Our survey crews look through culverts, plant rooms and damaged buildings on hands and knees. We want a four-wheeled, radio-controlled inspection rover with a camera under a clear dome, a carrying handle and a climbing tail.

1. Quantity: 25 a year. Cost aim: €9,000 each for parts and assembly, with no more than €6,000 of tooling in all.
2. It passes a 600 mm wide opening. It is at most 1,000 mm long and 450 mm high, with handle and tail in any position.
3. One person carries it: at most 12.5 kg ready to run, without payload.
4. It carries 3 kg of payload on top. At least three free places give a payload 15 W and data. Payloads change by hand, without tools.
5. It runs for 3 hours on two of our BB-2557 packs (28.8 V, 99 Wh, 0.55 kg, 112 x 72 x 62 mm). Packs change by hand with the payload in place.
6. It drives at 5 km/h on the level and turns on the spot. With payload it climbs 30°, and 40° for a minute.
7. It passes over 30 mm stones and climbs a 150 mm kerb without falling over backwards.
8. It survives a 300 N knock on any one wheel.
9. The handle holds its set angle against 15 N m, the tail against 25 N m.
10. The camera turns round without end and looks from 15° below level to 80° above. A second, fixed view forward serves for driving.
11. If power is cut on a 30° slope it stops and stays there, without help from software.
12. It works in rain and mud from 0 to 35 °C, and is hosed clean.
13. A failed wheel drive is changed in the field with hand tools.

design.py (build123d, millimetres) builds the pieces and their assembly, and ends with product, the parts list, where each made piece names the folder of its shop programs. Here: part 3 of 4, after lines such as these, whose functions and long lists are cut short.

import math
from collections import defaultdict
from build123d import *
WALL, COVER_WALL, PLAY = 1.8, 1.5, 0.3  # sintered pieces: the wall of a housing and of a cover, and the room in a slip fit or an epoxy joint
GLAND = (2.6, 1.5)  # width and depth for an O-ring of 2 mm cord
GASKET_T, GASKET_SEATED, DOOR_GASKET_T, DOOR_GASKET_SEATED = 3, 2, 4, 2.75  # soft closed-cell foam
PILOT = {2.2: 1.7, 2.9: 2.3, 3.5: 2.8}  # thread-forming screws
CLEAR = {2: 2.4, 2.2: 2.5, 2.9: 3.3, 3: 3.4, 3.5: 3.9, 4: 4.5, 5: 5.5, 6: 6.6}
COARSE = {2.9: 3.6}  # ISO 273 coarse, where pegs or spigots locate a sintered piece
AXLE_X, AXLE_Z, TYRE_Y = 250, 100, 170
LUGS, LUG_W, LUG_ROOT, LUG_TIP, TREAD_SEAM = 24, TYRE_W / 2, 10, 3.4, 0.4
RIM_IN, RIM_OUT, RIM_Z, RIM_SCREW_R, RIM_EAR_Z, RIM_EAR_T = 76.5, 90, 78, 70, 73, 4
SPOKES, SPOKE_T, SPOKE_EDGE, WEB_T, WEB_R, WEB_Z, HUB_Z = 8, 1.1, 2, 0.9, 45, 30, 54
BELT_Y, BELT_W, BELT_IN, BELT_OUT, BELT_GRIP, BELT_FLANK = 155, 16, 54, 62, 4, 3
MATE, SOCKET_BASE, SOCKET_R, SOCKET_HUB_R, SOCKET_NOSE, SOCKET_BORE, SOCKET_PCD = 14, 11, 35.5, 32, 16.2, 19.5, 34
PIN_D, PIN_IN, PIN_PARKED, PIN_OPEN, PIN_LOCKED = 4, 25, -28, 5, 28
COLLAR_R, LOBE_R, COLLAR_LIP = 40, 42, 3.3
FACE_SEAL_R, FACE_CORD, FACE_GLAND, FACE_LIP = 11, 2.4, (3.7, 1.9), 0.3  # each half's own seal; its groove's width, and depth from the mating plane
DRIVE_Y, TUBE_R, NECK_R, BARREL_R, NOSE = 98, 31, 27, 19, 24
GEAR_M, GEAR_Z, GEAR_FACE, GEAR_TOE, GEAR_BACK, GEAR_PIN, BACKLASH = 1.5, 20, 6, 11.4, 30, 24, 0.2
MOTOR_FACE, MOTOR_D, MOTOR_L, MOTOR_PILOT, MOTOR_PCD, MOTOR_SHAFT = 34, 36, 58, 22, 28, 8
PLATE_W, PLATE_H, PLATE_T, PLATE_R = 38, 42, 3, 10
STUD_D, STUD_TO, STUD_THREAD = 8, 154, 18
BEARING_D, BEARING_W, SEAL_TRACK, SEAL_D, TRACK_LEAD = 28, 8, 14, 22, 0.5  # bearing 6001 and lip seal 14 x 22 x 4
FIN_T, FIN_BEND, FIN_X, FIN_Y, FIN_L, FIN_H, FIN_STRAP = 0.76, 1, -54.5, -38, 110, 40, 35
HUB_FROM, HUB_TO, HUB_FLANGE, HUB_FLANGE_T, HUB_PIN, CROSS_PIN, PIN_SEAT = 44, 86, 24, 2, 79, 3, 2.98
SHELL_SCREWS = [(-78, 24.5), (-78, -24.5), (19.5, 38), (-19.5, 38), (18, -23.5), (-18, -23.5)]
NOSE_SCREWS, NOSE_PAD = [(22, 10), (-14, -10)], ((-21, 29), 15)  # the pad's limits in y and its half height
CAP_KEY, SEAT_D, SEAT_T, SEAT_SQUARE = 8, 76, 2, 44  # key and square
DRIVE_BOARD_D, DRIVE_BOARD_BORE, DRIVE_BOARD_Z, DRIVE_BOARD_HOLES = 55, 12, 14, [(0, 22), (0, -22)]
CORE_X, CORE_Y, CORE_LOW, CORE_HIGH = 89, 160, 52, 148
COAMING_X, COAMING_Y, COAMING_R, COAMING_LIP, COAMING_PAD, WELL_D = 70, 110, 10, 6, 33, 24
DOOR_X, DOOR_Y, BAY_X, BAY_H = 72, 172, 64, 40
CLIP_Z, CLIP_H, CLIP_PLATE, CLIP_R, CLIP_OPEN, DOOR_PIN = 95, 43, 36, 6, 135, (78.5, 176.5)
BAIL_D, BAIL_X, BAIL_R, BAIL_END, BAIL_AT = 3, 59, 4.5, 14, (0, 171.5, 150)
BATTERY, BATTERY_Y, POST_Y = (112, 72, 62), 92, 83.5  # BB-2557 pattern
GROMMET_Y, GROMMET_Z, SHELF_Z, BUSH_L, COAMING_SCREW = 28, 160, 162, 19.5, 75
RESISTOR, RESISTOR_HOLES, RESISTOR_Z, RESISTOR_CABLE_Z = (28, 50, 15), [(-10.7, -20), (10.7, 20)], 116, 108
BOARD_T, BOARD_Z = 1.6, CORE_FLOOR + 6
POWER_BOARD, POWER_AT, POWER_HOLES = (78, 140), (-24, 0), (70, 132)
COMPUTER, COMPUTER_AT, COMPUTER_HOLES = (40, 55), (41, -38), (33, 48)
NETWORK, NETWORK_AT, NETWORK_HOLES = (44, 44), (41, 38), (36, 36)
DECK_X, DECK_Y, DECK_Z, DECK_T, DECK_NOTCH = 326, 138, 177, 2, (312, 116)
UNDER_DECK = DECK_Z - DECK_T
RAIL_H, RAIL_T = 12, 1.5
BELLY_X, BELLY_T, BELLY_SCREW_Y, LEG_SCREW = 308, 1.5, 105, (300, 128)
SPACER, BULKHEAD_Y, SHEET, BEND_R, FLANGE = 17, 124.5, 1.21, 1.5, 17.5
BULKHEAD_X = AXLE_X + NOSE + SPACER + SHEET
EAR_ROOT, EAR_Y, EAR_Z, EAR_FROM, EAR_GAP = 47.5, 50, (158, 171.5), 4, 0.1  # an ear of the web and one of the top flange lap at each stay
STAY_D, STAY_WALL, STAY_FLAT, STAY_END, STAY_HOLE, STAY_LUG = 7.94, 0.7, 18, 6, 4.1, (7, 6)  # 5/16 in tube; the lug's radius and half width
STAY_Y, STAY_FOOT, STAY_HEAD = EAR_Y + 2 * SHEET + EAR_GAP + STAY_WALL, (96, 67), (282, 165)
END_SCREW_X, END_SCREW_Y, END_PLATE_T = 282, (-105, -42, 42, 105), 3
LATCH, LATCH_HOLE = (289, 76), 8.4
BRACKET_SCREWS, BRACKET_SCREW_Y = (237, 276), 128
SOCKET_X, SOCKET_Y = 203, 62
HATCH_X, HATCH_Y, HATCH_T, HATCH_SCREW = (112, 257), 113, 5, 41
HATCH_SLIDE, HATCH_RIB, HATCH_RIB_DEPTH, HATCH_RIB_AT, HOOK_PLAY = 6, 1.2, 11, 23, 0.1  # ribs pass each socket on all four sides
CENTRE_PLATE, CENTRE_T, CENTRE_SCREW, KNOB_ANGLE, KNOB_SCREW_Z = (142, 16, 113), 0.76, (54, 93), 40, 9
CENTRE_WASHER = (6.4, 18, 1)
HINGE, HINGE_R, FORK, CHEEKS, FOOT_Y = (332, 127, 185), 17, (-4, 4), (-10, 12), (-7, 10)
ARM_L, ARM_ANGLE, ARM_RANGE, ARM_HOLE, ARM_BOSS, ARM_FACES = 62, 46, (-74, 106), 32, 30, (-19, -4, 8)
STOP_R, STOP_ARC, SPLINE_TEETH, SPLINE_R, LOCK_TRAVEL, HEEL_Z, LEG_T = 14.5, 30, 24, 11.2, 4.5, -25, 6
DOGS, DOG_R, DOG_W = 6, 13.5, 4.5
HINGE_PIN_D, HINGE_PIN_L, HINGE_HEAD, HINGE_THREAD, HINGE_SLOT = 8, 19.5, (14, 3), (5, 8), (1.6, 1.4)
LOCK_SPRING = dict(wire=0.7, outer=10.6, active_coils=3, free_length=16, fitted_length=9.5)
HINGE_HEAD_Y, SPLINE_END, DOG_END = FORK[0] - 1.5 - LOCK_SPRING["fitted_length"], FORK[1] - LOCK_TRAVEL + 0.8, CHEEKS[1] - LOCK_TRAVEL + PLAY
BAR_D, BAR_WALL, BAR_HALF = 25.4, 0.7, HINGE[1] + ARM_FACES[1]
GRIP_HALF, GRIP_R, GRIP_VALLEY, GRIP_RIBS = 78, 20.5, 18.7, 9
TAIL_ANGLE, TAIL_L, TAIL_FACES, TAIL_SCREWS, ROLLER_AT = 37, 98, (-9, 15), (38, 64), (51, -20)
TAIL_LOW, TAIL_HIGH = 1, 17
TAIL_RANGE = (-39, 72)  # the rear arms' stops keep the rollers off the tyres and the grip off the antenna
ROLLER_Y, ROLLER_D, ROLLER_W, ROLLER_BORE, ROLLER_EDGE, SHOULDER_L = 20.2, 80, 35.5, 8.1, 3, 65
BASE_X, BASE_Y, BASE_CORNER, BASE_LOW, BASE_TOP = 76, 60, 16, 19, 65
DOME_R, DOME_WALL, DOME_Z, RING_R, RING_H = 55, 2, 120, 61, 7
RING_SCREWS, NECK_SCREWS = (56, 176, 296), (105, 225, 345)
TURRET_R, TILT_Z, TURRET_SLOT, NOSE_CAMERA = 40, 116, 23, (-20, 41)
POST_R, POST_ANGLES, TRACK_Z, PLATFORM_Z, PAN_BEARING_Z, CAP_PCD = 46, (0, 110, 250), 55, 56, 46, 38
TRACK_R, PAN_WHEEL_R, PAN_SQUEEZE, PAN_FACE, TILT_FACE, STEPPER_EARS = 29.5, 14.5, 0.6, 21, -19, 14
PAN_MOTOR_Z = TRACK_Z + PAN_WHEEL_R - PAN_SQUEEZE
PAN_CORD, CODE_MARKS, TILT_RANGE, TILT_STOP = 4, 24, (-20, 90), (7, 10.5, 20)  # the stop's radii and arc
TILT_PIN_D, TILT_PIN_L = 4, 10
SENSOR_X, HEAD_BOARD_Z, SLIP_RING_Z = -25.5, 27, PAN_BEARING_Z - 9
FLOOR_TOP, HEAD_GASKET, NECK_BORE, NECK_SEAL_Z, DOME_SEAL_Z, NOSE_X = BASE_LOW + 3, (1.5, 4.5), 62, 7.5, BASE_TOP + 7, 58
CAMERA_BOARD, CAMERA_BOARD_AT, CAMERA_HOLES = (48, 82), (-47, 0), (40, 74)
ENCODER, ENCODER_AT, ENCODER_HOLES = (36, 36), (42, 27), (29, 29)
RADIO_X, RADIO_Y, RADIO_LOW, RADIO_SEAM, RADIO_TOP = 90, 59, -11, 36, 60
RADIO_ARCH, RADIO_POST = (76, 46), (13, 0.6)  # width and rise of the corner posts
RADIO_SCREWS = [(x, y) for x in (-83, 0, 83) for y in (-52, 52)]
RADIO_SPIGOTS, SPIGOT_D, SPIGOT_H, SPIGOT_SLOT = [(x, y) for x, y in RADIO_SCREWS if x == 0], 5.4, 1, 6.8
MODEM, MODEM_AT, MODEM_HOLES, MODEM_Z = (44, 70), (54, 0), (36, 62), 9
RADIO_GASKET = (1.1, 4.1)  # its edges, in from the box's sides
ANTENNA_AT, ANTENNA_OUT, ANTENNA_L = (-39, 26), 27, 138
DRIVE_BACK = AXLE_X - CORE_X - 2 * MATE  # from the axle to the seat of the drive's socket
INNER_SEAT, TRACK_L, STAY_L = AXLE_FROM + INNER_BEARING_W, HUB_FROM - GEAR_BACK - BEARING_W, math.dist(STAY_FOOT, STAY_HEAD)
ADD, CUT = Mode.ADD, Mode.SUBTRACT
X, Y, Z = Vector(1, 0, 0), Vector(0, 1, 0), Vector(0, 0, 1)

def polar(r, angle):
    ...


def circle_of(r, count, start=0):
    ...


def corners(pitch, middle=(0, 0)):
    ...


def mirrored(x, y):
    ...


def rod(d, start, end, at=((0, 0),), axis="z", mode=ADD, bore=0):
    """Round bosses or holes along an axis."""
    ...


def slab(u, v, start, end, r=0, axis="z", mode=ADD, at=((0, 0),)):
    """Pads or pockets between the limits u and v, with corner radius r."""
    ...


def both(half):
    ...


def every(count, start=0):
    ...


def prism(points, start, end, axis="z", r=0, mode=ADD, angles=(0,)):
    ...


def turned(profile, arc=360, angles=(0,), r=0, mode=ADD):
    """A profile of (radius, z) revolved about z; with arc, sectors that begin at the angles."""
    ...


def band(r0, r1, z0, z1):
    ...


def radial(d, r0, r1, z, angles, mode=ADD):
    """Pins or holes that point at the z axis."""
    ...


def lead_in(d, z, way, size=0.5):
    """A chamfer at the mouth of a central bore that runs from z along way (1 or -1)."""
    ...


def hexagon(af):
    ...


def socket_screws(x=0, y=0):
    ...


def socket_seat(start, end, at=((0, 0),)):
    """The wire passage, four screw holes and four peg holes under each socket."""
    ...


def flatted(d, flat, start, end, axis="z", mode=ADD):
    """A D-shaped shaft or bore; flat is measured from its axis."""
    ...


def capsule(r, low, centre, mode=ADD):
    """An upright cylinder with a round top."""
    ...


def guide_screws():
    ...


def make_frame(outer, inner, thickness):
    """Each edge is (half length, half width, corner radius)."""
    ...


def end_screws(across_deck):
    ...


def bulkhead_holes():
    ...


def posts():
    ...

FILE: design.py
def make_dome():
    with BuildPart() as dome:
        capsule(DOME_R, BASE_TOP, DOME_Z)
        capsule(DOME_R - DOME_WALL, BASE_TOP, DOME_Z, CUT)
        radial(CLEAR[2.2], DOME_R - 4, DOME_R + 1, BASE_TOP + RING_H / 2, RING_SCREWS, CUT)
    return dome.part


def make_dome_ring():
    with BuildPart() as ring:
        turned([(DOME_R + 0.7, 0), (RING_R, 0), (RING_R, RING_H - 0.8), (RING_R - 0.8, RING_H), (DOME_R + 1.2, RING_H), (DOME_R + 0.2, RING_H - 1), (DOME_R + 0.2, 0.5)])
        radial(CLEAR[2.2], DOME_R - 1, RING_R + 1, RING_H / 2, RING_SCREWS, CUT)
    return ring.part


def make_support_ring():
    """The fixed track of the pan wheel."""
    with BuildPart() as ring:
        rod(2 * POST_R + 9, TRACK_Z - 3, TRACK_Z)
        rod(CAP_PCD + 6, PAN_BEARING_Z, TRACK_Z)
        rod(32 + PLAY, PAN_BEARING_Z, PAN_BEARING_Z + 7, mode=CUT)  # bearing 6804
        lead_in(32 + PLAY, PAN_BEARING_Z, 1, 0.4)
        rod(28, PAN_BEARING_Z, TRACK_Z, mode=CUT)
        turned(band(34, 43, TRACK_Z - 3, TRACK_Z), 80, (15, 140, 265), mode=CUT)
        rod(CLEAR[2.9], TRACK_Z - 3, TRACK_Z, posts(), mode=CUT)
        rod(PILOT[2.2], PAN_BEARING_Z, TRACK_Z - 1.5, circle_of(CAP_PCD / 2, 3), mode=CUT)
        slab(both(2.1), both(3.1), TRACK_Z - 3, TRACK_Z, at=[(SENSOR_X, 0)], mode=CUT)
    return ring.part


def make_bearing_cap():
    """Clamps the pan bearing's outer ring and carries the slip ring; z = 0 is its top."""
    with BuildPart() as cap:
        turned([(6.4, -9), (15.5, -9), (15.5, -3), (CAP_PCD / 2 + 3, -3), (CAP_PCD / 2 + 3, 0), (13.8, 0), (13.8, -4), (6.4, -4)])
        rod(CLEAR[2.2], -3, 0, circle_of(CAP_PCD / 2, 3), mode=CUT)
        rod(PILOT[2.2], -9, -4, circle_of(9.5, 2, 90), mode=CUT)
    return cap.part


def tilt_stop(angle, root=TILT_STOP[0], height=TILT_Z):
    """A block with radial flanks, round the tilt axis."""
    _, tip, arc = TILT_STOP
    return [(x, z + height) for x, z in (polar(r, angle + way * arc / 2) for r, way in ((root, -1), (tip, -1), (tip, 1), (root, 1)))]


def make_pan_platform():
    # A hollow spigot in the pan bearing, and an upright for each stepper
    deck, seat, rim, fork = PLATFORM_Z + 2.5, (20 - PLAY) / 2, TURRET_R - COVER_WALL - 0.2, (TILT_PIN_D + PLAY) / 2
    with BuildPart() as platform:
        turned([(7, 42.6), (9.6, 42.6), (seat, 43), (seat, 44.6), (9.5, 44.6), (9.5, PAN_BEARING_Z - 0.1), (seat, PAN_BEARING_Z - 0.1), (seat, PAN_BEARING_Z + 7),
                (11.5, PAN_BEARING_Z + 7), (11.5, PLATFORM_Z), (rim, PLATFORM_Z), (rim, deck), (0, deck), (0, PLATFORM_Z - 1), (7, PLATFORM_Z - 1)])
        flatted(7 + PLAY, 2.5 + PLAY / 2, PLATFORM_Z - 1, deck, mode=CUT)  # drives the slip ring
        code, mark = band(-SENSOR_X - 2, -SENSOR_X + 2, PLATFORM_Z, PLATFORM_Z + 1), 180 / CODE_MARKS
        turned(code, mark, every(CODE_MARKS), mode=CUT)  # code for the pan sensor
        turned(code, 3 * mark, [180], mode=CUT)  # the index: one long mark, whose edge is straight behind
        prism(tilt_stop(270), PAN_FACE - 5, PAN_FACE + 1, "y")
        prism([(-18, deck - 1), (18, deck - 1), (18, 74), (7, 86), (7, TILT_Z + 4), (3, TILT_Z + 7), (-3, TILT_Z + 7), (-7, TILT_Z + 4), (-7, 86), (-18, 74)],
              PAN_FACE, PAN_FACE + 5, "y")
        prism([(-8, deck - 1), (8, deck - 1), (8, TILT_Z + 10), (3, TILT_Z + 18), (-3, TILT_Z + 18), (-8, TILT_Z + 10)], TILT_FACE, TILT_FACE + 5.5, "y")
        slab(both(11.5), (PAN_FACE + 5, TURRET_R), PLATFORM_Z, deck, mode=CUT)
        rod(6 + PLAY, PAN_FACE, PAN_FACE + 5, [(0, PAN_MOTOR_Z)], "y", CUT)
        rod(PILOT[2.2], PAN_FACE, PAN_FACE + 5, [(x, PAN_MOTOR_Z) for x in both(STEPPER_EARS)], "y", CUT)
        rod(2 * fork, PAN_FACE, PAN_FACE + 5, [(0, TILT_Z)], "y", CUT)  # the tilt pin drops into a flared fork, which epoxy then fills
        prong = [(fork, TILT_Z), (fork, TILT_Z + 4), (fork + 2, TILT_Z + 8)]
        prism(prong + [(-x, z) for x, z in prong[::-1]], PAN_FACE, PAN_FACE + 5, "y", mode=CUT)
        rod(6 + PLAY, TILT_FACE, 0, [(0, TILT_Z)], "y", CUT)
        rod(PILOT[2.2], TILT_FACE, 0, [(0, TILT_Z + z) for z in both(STEPPER_EARS)], "y", CUT)
        turned(band(31, rim, deck - 1, deck + 7), 12, (-6, 174))
        radial(PILOT[2.2], 32, TURRET_R, deck + 3.5, every(2), CUT)
    return platform.part


def make_pan_wheel():
    with BuildPart() as wheel:
        rod(2 * PAN_WHEEL_R - 5, -3, 3)
        Torus(PAN_WHEEL_R - PAN_CORD / 2 + 0.05, PAN_CORD / 2, mode=CUT)  # a soft O-ring is stretched into it, and presses on the track with 5 N
        flatted(3 + PLAY, 1 + PLAY / 2, -3, 3, mode=CUT)
    return wheel.part


def make_tilt_cradle():
    """Holds the camera block on the tilt axis; its visor closes the turret's slot."""
    with BuildPart() as cradle:
        Sphere(TURRET_R - 2.8, rotation=(90, 0, 0))
        Sphere(TURRET_R - 4.4, rotation=(90, 0, 0), mode=CUT)
        prism([(0, 0), *[polar(60, a) for a in (-44, 0, 55, 112)]], -13, 13, "y", mode=Mode.INTERSECT)
        slab((-9, 32.4), (-12.5, 7), -13, 13, axis="y")
        slab(both(9.2), (-9, 10), -10, 26 + PLAY, axis="x", mode=CUT)
        rod(18.2, 0, TURRET_R, axis="x", mode=CUT)
        rod(13, 12, PAN_FACE - 0.5, axis="y")
        for end, way in zip(TILT_RANGE, (1, -1)):  # end stops; at power-up the stepper runs against the lower one and counts from there
            prism(tilt_stop(270 - end + way * TILT_STOP[2], 6, 0), 12, PAN_FACE - 0.5, "y")
        rod(9 + PLAY, PAN_FACE - 4.5, PAN_FACE, axis="y", mode=CUT)  # bearing 684
        rod(7, 13, PAN_FACE, axis="y", mode=CUT)
        flatted(3.2, 1.1, -13, -9, "y", CUT)
        rod(CLEAR[2], -13, -8, [(0, 0), (14, 0)], mode=CUT)
    return cradle.part


def make_turret():
    with BuildPart() as panel:  # the sunk panel round the slot
        capsule(TURRET_R + 1, PLATFORM_Z, TILT_Z)
        capsule(TURRET_R - 0.6, PLATFORM_Z, TILT_Z, CUT)
        slab(both(21), (TILT_Z - 42, TILT_Z + 70), -21, 50, 16, "x", Mode.INTERSECT)
    with BuildPart() as turret:
        capsule(TURRET_R, PLATFORM_Z, TILT_Z)
        capsule(TURRET_R - COVER_WALL, PLATFORM_Z, TILT_Z, CUT)
        add(panel.part, mode=CUT)
        slab(both(TURRET_SLOT / 2), (TILT_Z - 25, TILT_Z + 70), -12, 50, 9, "x", CUT)
        radial(CLEAR[2.2], TURRET_R - 3, TURRET_R + 1, PLATFORM_Z + 6, every(2), CUT)
    return turret.part


def make_stepper():
    """Geared can stepper; its mounting face is z = 0 and its shaft points to +z."""
    with BuildPart() as motor:
        rod(20, -16, 0)
        slab(both(STEPPER_EARS + 3), both(3), -1, 0, 2.5)
        rod(6, 0, 1.5)
        rod(3.1, -5, 1.5, mode=CUT)
        rod(2.4, -1, 0, circle_of(STEPPER_EARS, 2), mode=CUT)
    return motor.part


def make_stepper_shaft():
    with BuildPart() as shaft:
        rod(3, -4.9, 5.5)
        flatted(3, 1, 5.5, 9.5)
    return shaft.part


def make_zoom_camera():
    with BuildPart() as camera:
        slab(both(9), both(9), -10, 26, 1, "x")
        rod(17.8, 26, 36.4, axis="x")
        rod(6, 35.4, 36.4, circle_of(4.8, 4, 45), "x", CUT)
        rod(2, -9, -4.5, [(0, 0), (14, 0)], mode=CUT)
    return camera.part


def make_driving_camera():
    with BuildPart() as camera:
        slab(both(11.5), both(8), -10, 0, 1, "x")
        rod(12, 0, 13, axis="x")
        rod(2, -5, 0, circle_of(9, 2), "x", CUT)
    return camera.part


def make_slip_ring():
    with BuildPart() as stator:
        rod(12.5, -2, 17)
        rod(24, -1.5, 0)
        rod(7.1, 8, 17, mode=CUT)
        rod(2.4, -1.5, 0, circle_of(9.5, 2, 90), mode=CUT)
    return stator.part


def make_slip_ring_rotor():
    with BuildPart() as rotor:
        rod(7, 8.1, 17.5)
        flatted(7, 2.5, 17.5, 21.5)
    return rotor.part


def make_pan_sensor():
    with BuildPart() as sensor:
        slab(both(2), both(3), 0, 3)
        slab(both(2), both(5), -2, 0)
    return sensor.part


# ---------------------------------------------------------------- radio box
def radio_edge(inset):
    return RADIO_X - inset, RADIO_Y - inset, max(5 - inset, 1)


def make_radio_gasket():
    return make_frame(*map(radio_edge, RADIO_GASKET), GASKET_T)


def corner_posts(low, high):
    width, rise = RADIO_POST
    slab(both(width / 2), both(width / 2), low, high, 3, at=mirrored(RADIO_X + rise - width / 2, RADIO_Y + rise - width / 2))

def make_radio_tub():
    """Its floor lies above its lock collar, and its skirt is open on three sides for the fingers that turn it."""
    lip = make_frame(radio_edge(1), radio_edge(RADIO_GASKET[1] + 0.4), COVER_WALL)
    with BuildPart() as tub:
        slab(both(RADIO_X), both(RADIO_Y), RADIO_LOW, RADIO_SEAM, 5)
        chamfer(tub.faces().sort_by(Axis.Z)[0].edges(), 0.6)
        corner_posts(RADIO_LOW + 1, RADIO_SEAM)
        for low, high in ((RADIO_LOW, 0), (COVER_WALL, RADIO_SEAM)):
            slab(both(RADIO_X - COVER_WALL), both(RADIO_Y - COVER_WALL), low, high, 3, mode=CUT)
        slab(both(RADIO_ARCH[0]), (2 * RADIO_LOW, 0), 0, RADIO_Y, 5, "y", CUT)
        slab(both(RADIO_ARCH[1]), (2 * RADIO_LOW, 0), *both(RADIO_X), 5, "x", CUT)
        add(Pos(0, 0, RADIO_SEAM - COVER_WALL) * lip)
        rod(64, 1, 3)
        rod(6.5, 1, MODEM_Z, corners(MODEM_HOLES, MODEM_AT))
        rod(PILOT[2.9], MODEM_Z - 7, MODEM_Z, corners(MODEM_HOLES, MODEM_AT), mode=CUT)
        slab(both(5.5), both(5.5), RADIO_SEAM - 12, RADIO_SEAM, 3, at=RADIO_SCREWS)
        rod(PILOT[2.9], RADIO_SEAM - 10, RADIO_SEAM, RADIO_SCREWS, mode=CUT)
        with BuildSketch(Plane.XY.offset(RADIO_SEAM)):  # a round seat and a slot locate the lid, whatever the two have shrunk
            with Locations(RADIO_SPIGOTS[0]):
                Circle((SPIGOT_D + PLAY) / 2)
            with Locations(RADIO_SPIGOTS[1]):
                SlotOverall(SPIGOT_SLOT, SPIGOT_D + PLAY, rotation=90)
        extrude(amount=-SPIGOT_H - PLAY, mode=CUT)
        for way in (1, -1):
            slab(both(RADIO_X - 22), (8, 9.6), way * (RADIO_Y - 0.5), way * RADIO_Y, axis="y", mode=CUT)  # styling line
        socket_seat(0, 3)
        rod(6.35 + PLAY, -RADIO_X, 3 - RADIO_X, [ANTENNA_AT], "x", CUT)  # SMA bulkhead jack
    return tub.part


def make_radio_lid():
    lip = make_frame(radio_edge(1), radio_edge(RADIO_GASKET[1] + 1.2), GASKET_SEATED + 1.2)
    groove = make_frame(radio_edge(RADIO_GASKET[0] - 0.1), radio_edge(RADIO_GASKET[1] + 0.1), GASKET_SEATED)
    with BuildPart() as lid:
        slab(both(RADIO_X), both(RADIO_Y), RADIO_SEAM, RADIO_TOP, 5)
        chamfer(lid.faces().sort_by(Axis.Z)[-1].edges(), 1)
        chamfer(lid.faces().sort_by(Axis.Z)[0].edges(), 0.3)
        corner_posts(RADIO_SEAM + 0.3, RADIO_TOP - 1)
        slab(both(RADIO_X - COVER_WALL), both(RADIO_Y - COVER_WALL), RADIO_SEAM, RADIO_TOP - COVER_WALL, 3, mode=CUT)
        rod(50, RADIO_TOP - 3, RADIO_TOP - 1)
        slab(both(5.5), both(5.5), RADIO_SEAM, RADIO_TOP - 1.5, 3, at=RADIO_SCREWS)
        with Locations((0, 0, RADIO_SEAM)):  # gasket groove and spigots
            add(lip)
            add(groove, mode=CUT)
        rod(SPIGOT_D, RADIO_SEAM - SPIGOT_H, RADIO_SEAM, RADIO_SPIGOTS)
        rod(COARSE[2.9], RADIO_SEAM - SPIGOT_H, RADIO_TOP, RADIO_SCREWS, mode=CUT)
        rod(7 + PLAY, RADIO_TOP - 7, RADIO_TOP, RADIO_SCREWS, mode=CUT)
        for way in (1, -1):
            slab((way * (LOBE_R + 1), way * RADIO_X), both(16), RADIO_TOP - 0.5, RADIO_TOP, mode=CUT)  # sunk band
            panels = [(x, RADIO_TOP - 10) for x in both(RADIO_X + RADIO_POST[1] - RADIO_POST[0] / 2)]  # sunk in the posts, under the screws
            slab(both(3.2), both(5), way * RADIO_Y, way * (RADIO_Y + 1), 1, "y", CUT, panels)
        socket_seat(RADIO_TOP - 3, RADIO_TOP)
    return lid.part


def make_antenna_jack():
    """SMA bulkhead jack; z = 0 is the inside of the wall."""
    with BuildPart() as jack:
        prism(hexagon(8), -2, 0)
        rod(4, -7, 0)
        rod(6.35, 0, 11)
    return jack.part


def make_antenna():
    """Screws on along x; the whip stands up from its knuckle."""
    with BuildPart() as antenna:
        turned([(0, -7), (5, -7), (6.5, -5), (6.5, 62), (5.5, 80), (3.4, ANTENNA_L - 2), (2, ANTENNA_L), (0, ANTENNA_L)])
        rod(11, 0, ANTENNA_OUT - 4, axis="x")
        rod(6.35, ANTENNA_OUT - 10, ANTENNA_OUT, axis="x", mode=CUT)
    return antenna.part


# ---------------------------------------------------------------- standard parts
def make_screw(d, length, head, high, domed=True, flange=0):
    with BuildPart() as screw:
        with BuildSketch(Plane.XZ):
            with BuildLine():
                rim = 0.2 * high if domed else 0.9 * high
                top = head * (0.3 if domed else 0.45)
                Polyline((top, high), (0, high), (0, -length), (0.38 * d, -length), (d / 2, 0.12 * d - length), (d / 2, 0), (head / 2, 0), (head / 2, rim))
                RadiusArc((head / 2, rim), (top, high), -head / 2)
            make_face()
        revolve(axis=Axis.Z)
        if flange:
            rod(flange, 0, 1.2)
        prism(hexagon(0.62 * d if domed else 0.83 * d), 0.4 * high, high, mode=CUT)
    return screw.part


def make_tapping_screw(d, length):
    with BuildPart() as screw:
        turned([(0, -length), (0.1 * d, -length), (d / 2, 0.8 * d - length), (d / 2, 0), (0.95 * d, 0), (0.95 * d, 0.48 * d), (0.62 * d, 0.83 * d), (0, 0.83 * d)])
        prism(band(*both(0.45 * d), *both(0.1 * d)), 0.4 * d, d, mode=CUT, angles=(0, 90))
    return screw.part


def make_shoulder_screw():
    with BuildPart() as screw:
        turned([(0, -SHOULDER_L - 11), (3, -SHOULDER_L - 11), (3, -SHOULDER_L), (3.99, -SHOULDER_L), (3.99, 0), (6.5, 0), (6.5, 4.8), (5.8, 5.5), (0, 5.5)])
        prism(hexagon(4), 2.2, 5.5, mode=CUT)
    return screw.part


def make_nut(d, af, high, collar=0):
    with BuildPart() as nut:
        prism(hexagon(af), 0, high)
        if collar:
            turned([(0, high), (0.47 * af, high), (0.4 * af, collar), (0, collar)])
        rod(d, 0, high + collar, mode=CUT)
    return nut.part


def make_insert(d, length):
    with BuildPart() as insert:
        rod(d + 1, -length, 0, bore=d)
    return insert.part


def make_clinch_nut(d, shank, outside, high):
    with BuildPart() as nut:
        turned([(d / 2, -0.9), (shank / 2, -0.9), (shank / 2, 0), (outside / 2, 0), (outside / 2, high), (d / 2, high)])
    return nut.part


def make_blind_nut():
    with BuildPart() as nut:
        turned([(1.5, 0), (7.5, 0), (7.5, 1), (3, 1), (3, 8), (0, 8), (0, 7), (1.5, 7)])
    return nut.part


def make_set_screw(d, length):
    with BuildPart() as screw:
        turned([(0, -length), (d / 3, -length), (d / 2, d / 6 - length), (d / 2, 0), (0, 0)])
        prism(hexagon(d / 2), -2, 0, mode=CUT)
    return screw.part


def make_pin(d, low, high):
    with BuildPart() as pin:
        rod(d, low, high)
        chamfer(pin.edges().filter_by(GeomType.CIRCLE), 0.3)
    return pin.part


def make_bearing_ring(bore, outside, width, outer):
    with BuildPart() as ring:
        rod(outside, 0, width, bore=bore)
        chamfer(ring.edges().filter_by(GeomType.CIRCLE).group_by(SortBy.RADIUS)[outer], 0.3)
    return ring.part


def make_circlip():
    with BuildPart() as clip:
        rod(23.5, 0, 1.2)
        rod(3.6, 0, 1.2, [polar(11.5, a) for a in both(18)])
        rod(19, 0, 1.2, mode=CUT)
        rod(1.6, 0, 1.2, [polar(11.5, a) for a in both(18)], mode=CUT)
        slab((0, 15), both(1.8), 0, 1.2, mode=CUT)
    return clip.part


def make_o_ring(bore, cord):
    with BuildPart() as ring:
        Torus((bore + cord) / 2, cord / 2)
    return ring.part


def make_lip_seal():
    """The sealing lip faces the bearing, the dust lip the wheel; grease lies between them."""
    r = SEAL_TRACK / 2
    with BuildPart() as seal:
        turned([(r, 0.8), (8.2, 0.4), (8.6, 2.8), (9.8, 2.8), (9.8, 0), (SEAL_D / 2, 0), (SEAL_D / 2, 4), (r, 4), (r, 3.6), (r + 0.7, 2.8), (r, 1.4)])
    return seal.part


def make_grommet(bore):
    with BuildPart() as grommet:
        turned([(bore / 2, -3), (4.4, -3), (5.4, -1), (4.5, -1), (4.5, 1), (5.4, 1), (4.4, 3), (bore / 2, 3)])
    return grommet.part


# ---------------------------------------------------------------- layout and order of assembly
PLACES, BODIES, JOINS, GROMMETS, STAYS = defaultdict(list), {"chassis": []}, [], {}, {}
JOINTS, STOPS, COUPLES, DRIVES, SPRINGS, WHEELS, HARNESSES = [], [], [], [], [], [], []
FLIP, ALONG_X, ALONG_Y = Rot(180, 0, 0), Rot(0, 90, 0), Rot(-90, 0, 0)
AGAINST_X, AGAINST_Y = Rot(0, -90, 0), Rot(90, 0, 0)
MATED, SIDEWAYS = Pos(0, 0, 2 * MATE) * FLIP, (ALONG_Y, AGAINST_Y)
HEAD = Pos(0, -SOCKET_Y, DECK_Z + CENTRE_T + 2 * MATE)
ENDS = {"front": Rot(0, 0, 0), "rear": Rot(0, 0, 180)}
SIDES = {"left": Rot(0, 0, 0), "right": Rot(0, 0, 180)}
HEAD_SEAT = SIDES["right"] * Pos(0, SOCKET_Y, DECK_Z + CENTRE_T)
CORNERS = {"front left": (1, 1, 90), "front right": (1, -1, 107), "rear left": (-1, 1, 90), "rear right": (-1, -1, 117)}  # end, side, angle of the wheel


def up(z):
    return Pos(0, 0, z)


def spun(angle):
    return Rot(0, 0, angle)


def point(place, *local):
    """A point of a frame, in the product's."""
    return [round(v, 3) for v in (place * Pos(*(local or (0, 0, 0)))).position]


def heading(place, way=Z):
    return [round(v, 5) for v in (place * Pos(way)).position - place.position]


class Bench:
    """A sub-assembly: places copies in its own frame, and notes the order in which they go in."""

    def __init__(self, name, frame=Location(), body="chassis"):
        self.name, self.frame, self.body, self.steps = name, frame, body, []

    def copy(self, piece, place=Location(), body=None, join=None):
        PLACES[piece].append(self.frame * place)
        name = f"{piece}-{len(PLACES[piece])}"
        BODIES.setdefault(body or self.body, []).append(name)
        if join:
            JOINS.append([name, *join])
        return name

    def step(self, names, way=None, travel=30, path=None, **more):
        if path:
            more["path"] = [heading(self.frame, move) for move in path]
        elif way:
            more.update({"from": heading(self.frame, way), "travel": travel})
        self.steps.append({"put": names, **more})
        return names

    def put(self, piece, place=Location(), way=None, travel=30, body=None, join=None, **more):
        return self.step([self.copy(piece, place, body, join)], way, travel, **more)[0]

    def fasten(self, piece, places, travel=20, body=None, join=None):
        """Screws, nuts and inserts come along their own z; parallel ones share a step."""
        sets = defaultdict(list)
        for place in places:
            sets[tuple(heading(place))].append(self.copy(piece, place, body, join))
        return [name for way, names in sets.items() for name in self.step(names, Vector(way), travel)]

    def unit(self, fixed, moving, place, bodies, way=None, travel=30, moving_place=None, **more):
        """The fixed and the moving part of a bought unit."""
        return self.step([self.copy(fixed, place, bodies[0]), self.copy(moving, moving_place or place, bodies[1])], way, travel, **more)

    def fit(self, other, way=None, travel=60, **more):
        self.steps.append({"group": other.name, "steps": other.steps})
        self.step(["@" + other.name], way, travel, **more)

    def joint(self, name, on, at, axis, kind="hinge", **more):
        JOINTS.append({"name": name, "type": kind, "on": on, "moves": name, "at": point(self.frame, *at), "axis": heading(self.frame, axis), **more})


def fit_collar(bench, place, body, angle):
    """A collar goes on from behind its socket body, and is turned to a detent."""
    frame = bench.frame * place
    bench.put("Lock collar", place * spun(angle), Vector(heading(place, -Z)), 25, join=(body, "snap"),
              turn={"at": point(frame), "axis": heading(frame), "angle": PIN_OPEN - angle})


def socket(name, frame, sealed=False, mated=False):
    """A socket body with its potted contacts and the seals of its face and its seat. Gives the bench, the body and the contacts."""
    bench = Bench(name + " socket", frame)
    body = bench.put("Socket body")
    contacts = bench.put(("mated " * mated + "sealed " * sealed + "contact insert").capitalize(), way=-Z, travel=20, join=(body, "glue"))
    bench.put("Socket seal", up(MATE - (FACE_CORD if mated else FACE_GLAND[1])), Z, 15, join=(body, "glue"))
    bench.put("Seat seal", up(GLAND[1] / 2), -Z, 10)
    return bench, body, contacts


def screw_socket(bench, place, wall):
    return bench.fasten("Screw 2.9x13" if wall > 3.6 else "Screw 2.9x9.5", [place * Pos(x, y, -wall) * FLIP for x, y in socket_screws()], 14)


def mount_socket(bench, name, place, wall, sealed=False):
    """A free socket with its collar parked and its dust cap on. Gives its contacts."""
    group, body, contacts = socket(name, bench.frame * place, sealed)
    fit_collar(group, Location(), body, PIN_PARKED)
    group.put("Socket cap", up(SOCKET_BASE), Z, 15, join=(body, "snap"))
    bench.fit(group, Vector(heading(place)), 30)
    screw_socket(bench, place, wall)
    return contacts


def mount_coupling(bench, name, place, wall, sealed=None):
    """Two mated sockets with both collars locked, the first screwed on at place. Gives the contacts of each."""
    pair, halves = Bench(name + " coupling", bench.frame * place), []
    for half, seat in (("near", Location()), ("far", MATED)):
        group, body, contacts = socket(f"{name} {half}", pair.frame * seat, half == sealed, mated=True)
        pair.fit(group, Z if halves else None, 30)
        halves.append((seat, body, contacts))
    for seat, body, _ in halves:
        fit_collar(pair, seat, body, PIN_LOCKED)
    bench.fit(pair, Vector(heading(place)), 30)
    screw_socket(bench, place, wall)
    return [contacts for *_, contacts in halves]


def drive_frame(corner):
    end, side, _ = CORNERS[corner]
    return Plane((end * AXLE_X, side * DRIVE_Y, AXLE_Z), x_dir=end * X, z_dir=end * side * Z).location


def axle_frame(corner):
    return drive_frame(corner) * ALONG_Y * spun(CORNERS[corner][2])


def build_axle(corner):
    wheel = corner + " wheel"
    bench = Bench(corner + " axle", axle_frame(corner), wheel)
    axle = bench.put("Axle")
    gear = bench.put("Axle gear", way=Z, travel=STUD_TO)
    bench.put("Gear pin", Pos(-10, 0, GEAR_PIN) * ALONG_X, X, 25, join=(axle, "press"))
    sleeves = []
    for sleeve, bearing, place, way in (("Inner sleeve", "End bearing", up(INNER_SEAT) * FLIP, -Z), ("Bearing sleeve", "Axle bearing", up(GEAR_BACK), Z)):
        seat = Bench(f"{corner} {bearing.lower()}", bench.frame * place)
        sleeves.append(seat.put(sleeve))
        outer, inner = seat.unit(bearing + " outer", bearing + " inner", Location(), ("chassis", wheel), -Z, 15)
        JOINS.extend([[outer, sleeves[-1], "press"], [inner, axle, "glue"]])  # retaining compound
        bench.fit(seat, way, STUD_TO)
    bench.put("Seal track", up(GEAR_BACK + BEARING_W), Z, STUD_TO, join=(axle, "glue"))
    bench.put("Lip seal", up(GEAR_BACK + BEARING_W + 0.5), Z, STUD_TO, "chassis", (sleeves[-1], "press"))
    bench.put("Drive hub", up(HUB_FROM), Z, STUD_TO)
    bench.put("Hub pin", Pos(-8, 0, HUB_PIN) * ALONG_X, X, 25, join=(axle, "press"))
    return bench, gear, sleeves


def build_drive(corner):
    """One drive module, coupled to the socket that the core will carry. Gives the bench, that socket's place and its contacts."""
    bench, wheel, output = Bench(corner + " drive", drive_frame(corner)), corner + " wheel", corner + " motor"
    motor = Bench(corner + " gearmotor", bench.frame * AGAINST_X)
    mesh = spun(180 / GEAR_Z - CORNERS[corner][2])
    flanged = Bench(corner + " motor with plate", motor.frame)
    case, shaft = flanged.unit("Gearmotor", "Gearmotor shaft", up(MOTOR_FACE), ("chassis", output), moving_place=mesh)
    plate = flanged.put("Motor plate", up(MOTOR_FACE - PLATE_T), -Z)
    flanged.fasten("Screw M3x8", [Pos(x, y, MOTOR_FACE - PLATE_T) * FLIP for x, y in circle_of(MOTOR_PCD / 2, 4, 45)])
    pinion = motor.put("Motor gear", mesh, body=output)  # its hub lies in the press's V-block, so that the pin's force stays out of the gearhead's bearings
    motor.fit(flanged, Z, 30)
    motor.put("Hub pin", mesh * Pos(-8, 0, GEAR_PIN) * ALONG_X, Vector(heading(mesh, X)), 25, output, (shaft, "press"))
    for turn in (Location(), Rot(0, 180, 0)):
        motor.put("Motor fin", ALONG_X * Pos(FIN_X, 0, 0) * turn, -Y, join=(case, "glue"))

    cap = Bench(corner + " cap", bench.frame * Pos(-DRIVE_BACK, 0, 0) * ALONG_X)
    cap.put("Drive cap")
    contacts, mate = mount_coupling(cap, corner + " drive", FLIP, 3)
    cap.put("Drive seat", FLIP * MATED, -Z, join=("Core housing-1", "glue"))
    screw_socket(cap, FLIP * MATED, SEAT_T + WALL)
    board = cap.put("Drive board", up(DRIVE_BOARD_Z), Z)
    cap.fasten("Screw 2.9x8", [Pos(x, y, DRIVE_BOARD_Z + BOARD_T) for x, y in DRIVE_BOARD_HOLES])

    axle, gear, sleeves = build_axle(corner)
    train = Bench(corner + " gear train", bench.frame)
    lower = bench.put("Drive shell lower")
    JOINS.extend([seat, lower, "glue"] for seat in (*sleeves, plate))  # bedded in epoxy while a jig holds the gears in mesh
    train.fit(axle)
    train.fit(motor, -X, 30)
    bench.fit(train, Z)
    bench.fit(cap, Z, 80)
    bench.put("Drive shell upper", way=Z, travel=60)
    bench.fasten("Screw 2.9x13", [Pos(x, y, 5) for x, y in SHELL_SCREWS], 40)
    for (y, z), shell in zip(NOSE_SCREWS, (lower.replace("lower", "upper"), lower)):
        bench.fasten("Insert M4", [Pos(NOSE, y, z) * ALONG_X], join=(shell, "press"))

    JOINTS.append({"name": wheel, "type": "hinge", "on": "chassis", "moves": wheel, "at": point(bench.frame), "axis": [0, 1, 0]})
    bench.joint(output, "chassis", (-MOTOR_FACE, 0, 0), X)
    COUPLES.append({"follows": output, "drive": wheel, "ratio": CORNERS[corner][1], "between": [pinion, gear]})
    DRIVES.append({"joint": wheel, "by": [case, shaft], "rated": 2, "peak": 5, "speed": 930, "brake": True})
    wire_drive(corner, cap.frame, motor.frame, contacts, board, case)
    return bench, cap.frame * FLIP * MATED, mate


def stay_frame(y):
    (x0, z0), (x1, z1) = STAY_FOOT, STAY_HEAD
    return Pos((x0 + x1) / 2, y, (z0 + z1) / 2) * Rot(0, -math.degrees(math.atan2(z1 - z0, x1 - x0)), 0)


def build_core(rover):
    """Stays, drives, boards and battery plugs go on the core."""
    core = rover.put("Core housing")
    rover.fasten("Insert M6", [Pos(x, y, UNDER_DECK) for x, y in mirrored(*CENTRE_SCREW)[:3]], join=(core, "press"))
    rover.fasten("Insert M4", [Pos(x, 0, UNDER_DECK) for x in both(COAMING_SCREW)], join=(core, "press"))
    for name, end in ENDS.items():
        foot = end * Pos(STAY_FOOT[0], 0, STAY_FOOT[1])
        for y in both(STAY_Y):
            STAYS[name, y > 0] = rover.put("Stay", end * stay_frame(y), Vector(heading(end, X)))
        rover.fasten("Screw M4x20", [foot * out * up(STAY_Y - STAY_LUG[1]) * FLIP for out in SIDEWAYS], 25)
        rover.fasten("Nut M4", [foot * out * up(STAY_Y + STAY_LUG[1]) for out in SIDEWAYS])
    for corner, (end, side, _) in CORNERS.items():
        drive, place, contacts = build_drive(corner)
        rover.fit(drive, path=[end * MATE * X, side * 120 * Y])
        wire_drive_socket(corner, place, contacts)
    for side in SIDES.values():
        rover.put("Battery plug", side * Pos(0, POST_Y, AXLE_Z), Vector(heading(side, Y)), 110)
        rover.fasten("Screw 2.9x9.5", [side * Pos(x, POST_Y + 2.5, AXLE_Z) * ALONG_Y for x in both(13.5)], 100)
    for x, y in mirrored(COAMING_X - 1, GROMMET_Y):
        GROMMETS[x > 0, y > 0] = rover.put("Grommet", Pos(x, y, GROMMET_Z) * ALONG_X, math.copysign(1, x) * X, 12)
    for name, end in ENDS.items():
        GROMMETS[name] = rover.put("Resistor grommet", end * Pos(CORE_X - SEAT_T - 1, 0, RESISTOR_CABLE_Z) * ALONG_X, Vector(heading(end, X)), 12)
    switch = rover.unit("Isolator", "Isolator shaft", Pos(*CENTRE_SCREW, SHELF_Z), ("chassis", "isolator"), moving_place=Pos(*CENTRE_SCREW, SHELF_Z) * spun(KNOB_ANGLE),
                        path=[-30 * Z, Vector(-30, -45, 0), 90 * Z])
    rover.fasten("Isolator nut", [Pos(*CENTRE_SCREW, SHELF_Z + 4)], 30)
    rover.joint("isolator", "chassis", (*CENTRE_SCREW, SHELF_Z), Z, range=[0, 90], holds_by=switch)
    for piece, at, holes in (("Power board", POWER_AT, POWER_HOLES), ("Computer", COMPUTER_AT, COMPUTER_HOLES), ("Network switch", NETWORK_AT, NETWORK_HOLES)):
        rover.put(piece, Pos(*at, BOARD_Z), Z, 130)
        last = rover.fasten("Screw 2.9x8", [Pos(x, y, BOARD_Z + BOARD_T) for x, y in corners(holes, at)], 130)[-1]
    wire_core(last)
    rover.put("Deck gasket", up(UNDER_DECK - GASKET_SEATED), Z, join=(core, "glue"))


def build_underbody(rover):
    reach = BULKHEAD_X - END_SCREW_X
    for name, end in ENDS.items():
        cross = Bench(name + " bulkhead", end * Pos(BULKHEAD_X, 0, 0) * spun(180))
        sheet = cross.put("Bulkhead")
        cross.fasten("Clinch nut M4", [Pos(reach, y, UNDER_DECK - SHEET) * FLIP for y in END_SCREW_Y]
                     + [Pos(reach, y, CORE_LOW + SHEET) for y in both(BELLY_SCREW_Y)], 10, join=(sheet, "press"))
        cross.fasten("Clinch nut M4", [Pos(BULKHEAD_X - STAY_HEAD[0], 0, STAY_HEAD[1]) * out * up(EAR_Y) * FLIP for out in SIDEWAYS], 10, join=(sheet, "press"))
        seat = Pos(SHEET, 0, RESISTOR_Z) * ALONG_X
        resistor = cross.put("Brake resistor", seat, X)  # on thermal paste
        cross.fasten("Screw M3x8", [seat * Pos(x, y, 2) for x, y in RESISTOR_HOLES])
        cross.fasten("Nut M3", [seat * Pos(x, y, -SHEET) * FLIP for x, y in RESISTOR_HOLES])
        rover.fit(cross, Vector(heading(end, X)), 30)
        rover.fasten("Screw M4x10", [end * Pos(STAY_HEAD[0], 0, STAY_HEAD[1]) * out * up(STAY_Y + STAY_WALL) for out in SIDEWAYS])
        wire_resistor(name, resistor, cross.frame * seat)
        for hand, side in SIDES.items():
            rover.put("Drive spacer", drive_frame(f"{name} {hand}") * Pos(NOSE, 0, 0), Vector(heading(side, Y)), 60)
        rover.fasten("Screw M4x25", [cross.frame * Pos(0, y, z) * AGAINST_X for y, z in bulkhead_holes()])
    low = CORE_LOW - BELLY_T
    rover.put("Belly plate", up(low), -Z)
    for end in ENDS.values():
        for hand, piece in ((1, "Belt guide A"), (-1, "Belt guide B")):
            rover.put(piece, end * up(low), -Z)
    rover.fasten("Screw 3.5x13", [Pos(x, y, low - 3.5) * FLIP for x, y in guide_screws()])
    rover.fasten("Screw M4x6", [Pos(x, y, low) * FLIP for x, y in mirrored(END_SCREW_X, BELLY_SCREW_Y)])


def build_deck(rover):
    """Gives the hinge brackets by end and hand, and the contacts of the camera's foot."""
    bench, top, brackets = Bench("deck"), DECK_Z + END_PLATE_T, {}
    deck = bench.put("Deck", up(UNDER_DECK))
    bench.fasten("Blind nut", [Pos(x, 0, UNDER_DECK) * FLIP for x in both(HATCH_SCREW)], join=(deck, "glue"))
    for name, side in SIDES.items():
        bench.put("Deck rail", side * Pos(0, DECK_Y - RAIL_T, UNDER_DECK - RAIL_H / 2) * ALONG_Y, -Z, join=(deck, "glue"))
        bench.put("Switch plate" if name == "left" else "Centre plate", side * up(DECK_Z), Z, join=(deck, "glue"))
    spare = spun(180) * HEAD_SEAT
    wire_deck_socket("centre left", spare, mount_socket(bench, "centre left", spare, DECK_T + CENTRE_T))
    below, contacts = mount_coupling(bench, "camera", HEAD_SEAT, DECK_T + CENTRE_T)
    wire_deck_socket("centre right", HEAD_SEAT, below)
    for name, end in ENDS.items():
        bench.put("End plate", end * up(DECK_Z), Z)
        for hand, letter in ((1, "A"), (-1, "B")):
            brackets[name, hand] = bench.put(("Hinge bracket " if name == "front" else "Tail bracket ") + letter, end * Pos(HINGE[0], hand * HINGE[1], HINGE[2]),
                                             Vector(heading(end, X)), 110)
            latch, at = f"{name} latch {letter}", end * Pos(LATCH[0], hand * LATCH[1], 0)
            brake = bench.put("Latch ring", at * up(top + 0.95), Z)
            lever = bench.put("Latch lever", at * up(top + 0.5), Z, body=latch)
            bench.put("Latch pawl", at * up(UNDER_DECK - 0.1), -Z, body=latch)
            bench.fasten("Screw 3.5x22", [at * up(top + 5.5)], 30, latch)
            bench.joint(latch, "chassis", point(at, 0, 0, top), Z, holds_by=[brake, lever])
    bolts = [p for x in BRACKET_SCREWS for p in mirrored(x, BRACKET_SCREW_Y)]
    bench.fasten("Screw M4x16", [Pos(x, y, HINGE[2]) for x, y in bolts])
    bench.fasten("Nut M4", [Pos(x, y, UNDER_DECK) * FLIP for x, y in bolts])
    rover.fit(bench, Z, 130)
    rover.fasten("Plate washer", [Pos(x, y, DECK_Z + CENTRE_T) for x, y in mirrored(*CENTRE_SCREW)[:3]])
    rover.fasten("Flanged screw M6", [Pos(x, y, DECK_Z + CENTRE_T + CENTRE_WASHER[2]) for x, y in mirrored(*CENTRE_SCREW)[:3]])
    rover.fasten("Isolator nut", [Pos(*CENTRE_SCREW, DECK_Z + CENTRE_T)], 30)
    rover.fasten("Screw M4x10", [Pos(x, 0, DECK_Z) for x in both(COAMING_SCREW)] + [Pos(x, y, top) for x, y in end_screws(END_SCREW_Y)])
    knob = Bench("knob", Pos(*CENTRE_SCREW, SHELF_Z + 17) * spun(KNOB_ANGLE), "isolator")
    side_hole = Pos(9.5, 0, KNOB_SCREW_Z) * ALONG_X
    knob.fasten("Insert M3", [side_hole], join=(knob.put("Switch knob"), "press"))
    rover.fit(knob, Z, 30)
    rover.fasten("Set screw", [knob.frame * side_hole], 12, "isolator")
    return brackets, contacts


def build_radio(frame):
    """Gives the bench and the contacts of the hatch socket that it is locked to."""
    bench = Bench("radio", frame)
    bench.put("Radio tub")
    below, seat = mount_coupling(bench, "radio", FLIP, 3, sealed="far")
    bench.put("Radio modem", Pos(*MODEM_AT, MODEM_Z), Z, 40)
    bench.fasten("Screw 2.9x8", [Pos(x, y, MODEM_Z + BOARD_T) for x, y in corners(MODEM_HOLES, MODEM_AT)], 40)
    bench.put("Antenna jack", Pos(COVER_WALL - RADIO_X, *ANTENNA_AT) * AGAINST_X, path=[15 * X, 30 * Z])
    bench.fasten("Antenna nut", [Pos(-RADIO_X, *ANTENNA_AT) * AGAINST_X])
    bench.put("Antenna", Pos(-RADIO_X - ANTENNA_OUT, *ANTENNA_AT), -X, 15)
    lid = Bench("radio lid", frame)
    cover = lid.put("Radio lid")
    lid.put("Radio gasket", up(RADIO_SEAM + GASKET_SEATED - GASKET_T), -Z, 10, join=(cover, "glue"))
    above = mount_socket(lid, "radio top", up(RADIO_TOP), 3)
    bench.fit(lid, Z)
    bench.fasten("Sealing washer", [Pos(x, y, RADIO_TOP - 7) for x, y in RADIO_SCREWS])
    bench.fasten("Screw 2.9x25", [Pos(x, y, RADIO_TOP - 6.5) for x, y in RADIO_SCREWS], 40)
    wire_radio(frame, below, above)
    return bench, seat


def build_hatches(rover):
    for name, end in ENDS.items():
        bench, x = Bench(name + " hatch"), point(end, SOCKET_X, 0, 0)[0]
        bench.put("Hatch", end * up(DECK_Z))
        for side, y in (("right", -SOCKET_Y), ("left", SOCKET_Y)):
            place, label = Pos(x, y, DECK_Z + HATCH_T), f"{name} {side}"
            if label == "rear left":
                radio, contacts = build_radio(place * up(2 * MATE))
                bench.fit(radio, Z)
                screw_socket(bench, place, HATCH_T)
            else:
                contacts = mount_socket(bench, label + " hatch", place, HATCH_T, sealed=True)
            wire_deck_socket(label, place, contacts)
        rover.fit(bench, path=[Vector(heading(end, -HATCH_SLIDE * X)), 60 * Z])
        rover.fasten("Screw M3x12", [end * Pos(HATCH_SCREW, 0, DECK_Z + HATCH_T)])


def build_platform(frame):
    """The pan platform with both motors and the camera."""
    bench = Bench("platform", frame, "pan")
    platform = bench.put("Pan platform")
    pan = Pos(0, PAN_FACE, PAN_MOTOR_Z) * ALONG_Y
    pan_motor = bench.unit("Stepper", "Stepper shaft", pan, ("pan", "pan wheel"), path=[-11 * Y, 20 * Z, 60 * X])
    bench.fasten("Screw 2.2x6.5", [pan * Pos(x, 0, -1) * FLIP for x in both(STEPPER_EARS)])
    wheel = Bench("friction wheel", frame * Pos(0, TRACK_R, PAN_MOTOR_Z) * ALONG_Y, "pan wheel")
    hub = wheel.put("Pan wheel", join=(pan_motor[1], "glue"))
    tyre = wheel.put("Pan tyre", way=Z, travel=10, join=(hub, "press"))  # held by its own stretch
    bench.fit(wheel, Y, 20)

    cradle = Bench("cradle", frame * up(TILT_Z), "tilt")
    holder = cradle.put("Tilt cradle")
    cradle.put("Zoom camera", way=-X, travel=50)
    cradle.fasten("Screw M2x6", [Pos(x, 0, -12.5) * FLIP for x in (0, 14)], 10)
    pivot = Bench("tilt pivot", cradle.frame, "pan")  # pressed on the bench, with the inner ring on the anvil
    outer, inner = pivot.unit("Tilt bearing outer", "Tilt bearing inner", Pos(0, PAN_FACE - 4.5, 0) * ALONG_Y, ("tilt", "pan"))
    pin = pivot.put("Tilt pin", Pos(0, PAN_FACE - 5, 0) * ALONG_Y, Y, 15, join=(platform, "glue"))
    cradle.fit(pivot, Y, 10)
    bench.fit(cradle, Z, 60)
    JOINS.extend([[outer, holder, "glue"], [inner, pin, "press"]])
    tilt = Pos(0, TILT_FACE, TILT_Z) * ALONG_Y
    tilt_motor = bench.unit("Stepper", "Stepper shaft", tilt * spun(90), ("pan", "tilt"), -Y, 20, moving_place=tilt)
    JOINS.append([tilt_motor[1], holder, "glue"])  # epoxy fills the play round the flat
    bench.fasten("Screw 2.2x6.5", [tilt * Pos(0, y, -1) * FLIP for y in both(STEPPER_EARS)])

    bench.joint("pan", "chassis", (0, 0, PAN_BEARING_Z), Z)
    bench.joint("tilt", "pan", (0, 0, TILT_Z), -Y, range=list(TILT_RANGE))
    STOPS.extend({"joint": "tilt", "at": end, "between": [holder, platform]} for end in TILT_RANGE)
    bench.joint("pan wheel", "pan", (0, TRACK_R, PAN_MOTOR_Z), Y)
    COUPLES.append({"follows": "pan wheel", "drive": "pan", "between": [tyre, "Support ring-1"], "friction": True, "planet": True, "ratio": -TRACK_R / PAN_WHEEL_R})
    DRIVES.append({"joint": "pan", "by": pan_motor, "rated": 0.06, "peak": 0.1, "speed": 60})
    DRIVES.append({"joint": "tilt", "by": tilt_motor, "rated": 0.05, "peak": 0.07, "speed": 60})
    return bench, platform


def build_camera(rover, contacts):
    rover.put("Camera neck", HEAD, Z)
    screw_socket(rover, HEAD_SEAT * MATED, 3)

    drive = Bench("pan-tilt unit", HEAD)
    ring = drive.put("Support ring")
    drive.put("Pan sensor", Pos(SENSOR_X, 0, TRACK_Z - 3), -Z, 15, join=(ring, "glue"))
    outer, inner = drive.unit("Pan bearing outer", "Pan bearing inner", up(PAN_BEARING_Z), ("chassis", "pan"), -Z, 15)
    turning, platform = build_platform(HEAD)
    JOINS.extend([[outer, ring, "glue"], [inner, platform, "glue"]])
    drive.fit(turning, Z, 30)
    drive.put("Circlip", up(PAN_BEARING_Z - 1.3), -Z, 10, "pan", (platform, "snap"))
    drive.put("Bearing cap", up(PAN_BEARING_Z), -Z)
    drive.fasten("Screw 2.2x9.5", [Pos(x, y, PAN_BEARING_Z - 3) * FLIP for x, y in circle_of(CAP_PCD / 2, 3)])
    drive.unit("Slip ring", "Slip ring rotor", up(SLIP_RING_Z), ("chassis", "pan"), -Z)
    drive.fasten("Screw 2.2x6.5", [Pos(x, y, SLIP_RING_Z - 1.5) * FLIP for x, y in circle_of(9.5, 2, 90)])
    drive.put("Turret", way=Z, travel=110, body="pan")
    drive.fasten("Screw 2.2x6.5", [spun(a) * Pos(TURRET_R, 0, PLATFORM_Z + 6) * ALONG_X for a in every(2)], body="pan")

    bench = Bench("camera head", HEAD)
    floor = bench.put("Camera floor")
    bench.put("Head gasket", up(FLOOR_TOP), Z, 40, join=(floor, "glue"))
    bench.put("Neck seal", up(NECK_SEAL_Z), -Z, 10)
    bench.put("Driving camera", Pos(NOSE_X, *NOSE_CAMERA), path=[-15 * X, 40 * Z])
    bench.fasten("Screw M2x6", [Pos(NOSE_X + 3, NOSE_CAMERA[0] + y, NOSE_CAMERA[1]) * ALONG_X for y in both(9)])
    for piece, at, holes in (("Camera board", CAMERA_BOARD_AT, CAMERA_HOLES), ("Video encoder", ENCODER_AT, ENCODER_HOLES)):
        bench.put(piece, Pos(*at, HEAD_BOARD_Z), Z, 40)
        bench.fasten("Screw 2.9x8", [Pos(x, y, HEAD_BOARD_Z + BOARD_T) for x, y in corners(holes, at)], 40)
    bench.fit(drive, Z, 40)
    base = bench.put("Camera base", way=Z, travel=150)
    bench.fasten("Screw 2.9x13", [Pos(x, y, TRACK_Z + 3) for x, y in posts()], 110)
    bench.put("Camera window", Pos(BASE_X, *NOSE_CAMERA) * ALONG_X, X, 10, join=(base, "glue"))
    bench.put("Dome seal", up(DOME_SEAL_Z), Z, 110)
    bench.put("Dome", way=Z, travel=110)
    bench.put("Dome ring", up(BASE_TOP), Z, 120)
    bench.fasten("Screw 2.2x13", [spun(a) * Pos(RING_R, 0, BASE_TOP + RING_H / 2) * ALONG_X for a in RING_SCREWS])
    rover.fit(bench, Z, 60)
    rover.fasten("Screw 2.2x13", [HEAD * spun(a) * Pos(RING_R, 0, BASE_LOW - RING_H / 2) * ALONG_X for a in NECK_SCREWS])
    wire_camera(HEAD_SEAT * MATED, contacts)

def build_handle(rover, name, brackets):
    """A crossbar between two arms; the rear one carries the tail."""
    handle, frame = name + " handle", ENDS[name] * Pos(HINGE[0], 0, HINGE[2]) * Rot(0, -ARM_ANGLE, 0)
    bench = Bench(name + " crossbar", frame, handle)
    hands = {1: Location(), -1: FLIP}
    bar = bench.put("Crossbar", Pos(ARM_L, -BAR_HALF, 0) * ALONG_Y)
    bench.put("Grip", Pos(ARM_L, 0, 0) * ALONG_Y, Y, 220, join=(bar, "glue"))
    arms = {}
    for hand, turn in hands.items():
        bench.put("Bar plug", turn * Pos(ARM_L, BAR_HALF, 0) * AGAINST_Y, hand * Y, join=(bar, "glue"))
        bench.put("Ferrule", turn * Pos(ARM_L, GRIP_HALF, 0) * ALONG_Y, hand * Y, 50)
        arms[hand] = bench.put("Handle arm", turn * Pos(0, HINGE[1], 0), hand * Y)
        bench.put("Washer M6", turn * Pos(ARM_L, HINGE[1], 0) * ALONG_Y, hand * Y)
        bench.fasten("Screw M6x16", [turn * Pos(ARM_L, HINGE[1] + 1.6, 0) * ALONG_Y], 30)
        if name == "rear":
            build_tail(bench, hand, turn)
    rover.fit(bench, Vector(heading(frame, X)), 50)

    hinges, locks = Bench(handle, frame), {}
    for (hand, turn), letter in zip(hands.items(), "AB"):
        lock, axis, bracket = f"{name} lock {letter}", turn * Pos(0, HINGE[1], 0) * ALONG_Y, brackets[name, hand]
        knob, pull = Bench(lock + " cap", frame * axis, lock), lock + ".slide"
        cap = knob.put("Hinge cap")
        knob.fasten("Insert M5", [up(HINGE_HEAD_Y + HINGE_PIN_L) * FLIP], join=(cap, "press"))
        hinges.fit(knob, hand * Y, 15)
        spring = hinges.put("Lock spring", axis * up(HINGE_HEAD_Y), -hand * Y, 15)
        pin = hinges.put("Hinge pin", axis * up(HINGE_HEAD_Y), -hand * Y, 30, lock)
        hinges.joint(lock, "chassis", point(axis), hand * Y, "turn-slide", range={"slide": [0, LOCK_TRAVEL], "turn": [0, 180 / DOGS]}, after={pull: LOCK_TRAVEL})
        SPRINGS.append({"copy": spring, "from": [lock, point(knob.frame, 0, 0, HINGE_HEAD_Y)],
                        "to": ["chassis", point(knob.frame, 0, 0, HINGE_HEAD_Y + LOCK_SPRING["fitted_length"])]})
        STOPS.extend([{"joint": pull, "at": 0, "between": [cap, bracket]}, {"joint": pull, "at": LOCK_TRAVEL, "between": [pin, bracket]}])
        locks[pull] = LOCK_TRAVEL
    swing = [a - ARM_ANGLE for a in (ARM_RANGE if name == "front" else TAIL_RANGE)]
    hinges.joint(handle, "chassis", (0, 0, 0), -Y, range=swing, after=locks, holds_by=[cap, arms[-1]])
    STOPS.extend({"joint": handle, "at": at, "between": [arms[-1], bracket]} for at in swing)
    rover.steps += hinges.steps


def build_tail(handle, hand, turn):
    letter = "A" if hand > 0 else "B"
    bench = Bench("tail " + letter, handle.frame * Pos(ARM_L, hand * HINGE[1], 0) * Rot(0, ARM_ANGLE - TAIL_ANGLE, 0), handle.body)
    middle, roller = hand * sum(TAIL_FACES) / 2, "roller " + letter
    block = bench.put("Roller block", Pos(ROLLER_AT[0], middle, TAIL_LOW))
    bench.fasten("Insert M5", [Pos(x, middle, TAIL_LOW) for x in TAIL_SCREWS], join=(block, "press"))
    bench.put("Tail bar " + letter, way=Z)
    bench.fasten("Screw M5x20", [Pos(x, middle, TAIL_HIGH - 4) for x in TAIL_SCREWS], 30)
    axis = Pos(ROLLER_AT[0], 0, ROLLER_AT[1]) * turn * ALONG_Y
    bench.put("Roller spacer", axis * up(TAIL_FACES[1]), hand * Y)
    bench.put("Roller", axis * up(ROLLER_Y), hand * Y, body=roller)
    bench.put("Roller axle", axis * up(TAIL_FACES[0] + SHOULDER_L), hand * Y, 90)
    bench.put("Washer M6", axis * up(TAIL_FACES[0]) * FLIP, -hand * Y)
    bench.fasten("Nut M6", [axis * up(TAIL_FACES[0] - 1.6) * FLIP])
    bench.joint(roller, handle.body, point(axis, 0, 0, ROLLER_Y), Y)
    handle.fit(bench, hand * Y, 40)
    handle.fasten("Screw M5x25", [turn * Pos(ARM_HOLE, HINGE[1] + TAIL_FACES[1] - 3, 0) * ALONG_Y], 30)
    handle.fasten("Nut M5", [turn * Pos(ARM_HOLE, HINGE[1] + ARM_FACES[1], 0) * AGAINST_Y])


def build_door(rover, name):
    """The door slides in with its battery, and two clips on the core draw it shut."""
    side, slide = SIDES[name], name + " door"
    bench, hinges = Bench(slide, side, slide), Bench(name + " clips", side)
    door = bench.put("Door")
    bench.put("Door gasket", Pos(0, CORE_Y + DOOR_GASKET_SEATED, AXLE_Z) * AGAINST_Y, -Y, 100, join=(door, "glue"))
    bench.put("Battery pad", Pos(0, DOOR_Y - WALL, AXLE_Z) * AGAINST_Y, -Y, 100, join=(door, "glue"))
    bench.put("Bail", Pos(BAIL_AT), Z, 10, join=(door, "snap"))
    pack = bench.put("Battery", Pos(0, BATTERY_Y, AXLE_Z), -Y, 100, join=(door, "snap"))
    rover.fit(bench, Vector(heading(side, Y)), 120)
    opened = {}
    for (hand, turn), letter in zip(((1, Location()), (-1, Rot(0, 180, 0))), "AB"):
        lever, pin = f"{name} clip {letter}", Pos(hand * DOOR_PIN[0], DOOR_PIN[1], CLIP_Z)
        clip = hinges.put("Door clip", pin * turn, Y, 40, lever)
        hinges.fasten("Door pin", [pin * up(CLIP_H)], 100, lever)
        hinges.fasten("Nut M3", [pin * up(-CLIP_H) * FLIP], body=lever)
        hinges.joint(lever, "chassis", point(pin), -hand * Z, range=[0, CLIP_OPEN], holds_by=[clip, door])
        STOPS.extend([{"joint": lever, "at": 0, "between": [clip, door]}, {"joint": lever, "at": CLIP_OPEN, "between": [clip, "Core housing-1"]}])
        opened[lever] = CLIP_OPEN
    bench.joint(slide, "chassis", (0, DOOR_Y, AXLE_Z), Y, "slide", range=[0, BATTERY[1]], after=opened, comes_out=True)
    STOPS.append({"joint": slide, "at": 0, "between": [pack, "Core housing-1"]})
    rover.steps += hinges.steps


def build_running_gear(rover, name):
    """Pulleys, belt and wheels of one side."""
    side, out = SIDES[name], Vector(heading(SIDES[name], Y))
    belted = Bench(name + " belt")
    belt = belted.put("Belt", side * Pos(0, BELT_Y, AXLE_Z) * ALONG_Y)
    pulleys = [belted.put("Pulley", axle_frame(f"{end} {name}") * up(BELT_Y - DRIVE_Y), out, 30, f"{end} {name} wheel") for end in ENDS]
    rover.fit(belted, out, 120)
    COUPLES.append({"follows": f"front {name} wheel", "drive": f"rear {name} wheel", "between": pulleys, "belt": belt})
    for end in ENDS:
        joint = f"{end} {name} wheel"
        bench = Bench(f"{end} {name} rim", axle_frame(f"{end} {name}") * up(TYRE_Y - DRIVE_Y), joint)
        drum = bench.put("Wheel centre")
        WHEELS.append([joint, bench.put("Tyre", spun(-(CORNERS[f"{end} {name}"][2] % (360 / LUGS))), Z, 90, join=(drum, "glue"))])
        bench.put("Rim ring", way=Z)
        bench.fasten("Screw 3.5x13", [Pos(x, y, RIM_EAR_Z + RIM_EAR_T) for x, y in circle_of(RIM_SCREW_R, 4)])
        rover.fit(bench, out, 100)
        rover.put("Wave washer", bench.frame * up(HUB_Z), out, 40, joint)
        nut = Bench(f"{end} {name} nut", bench.frame * up(HUB_Z + 0.5) * spun(0 if end == "rear" else 90), joint)
        wings = nut.put("Wing nut")
        nut.put("Insert M8", way=-Z, travel=40, join=(wings, "glue"))
        rover.fit(nut, out, 40)
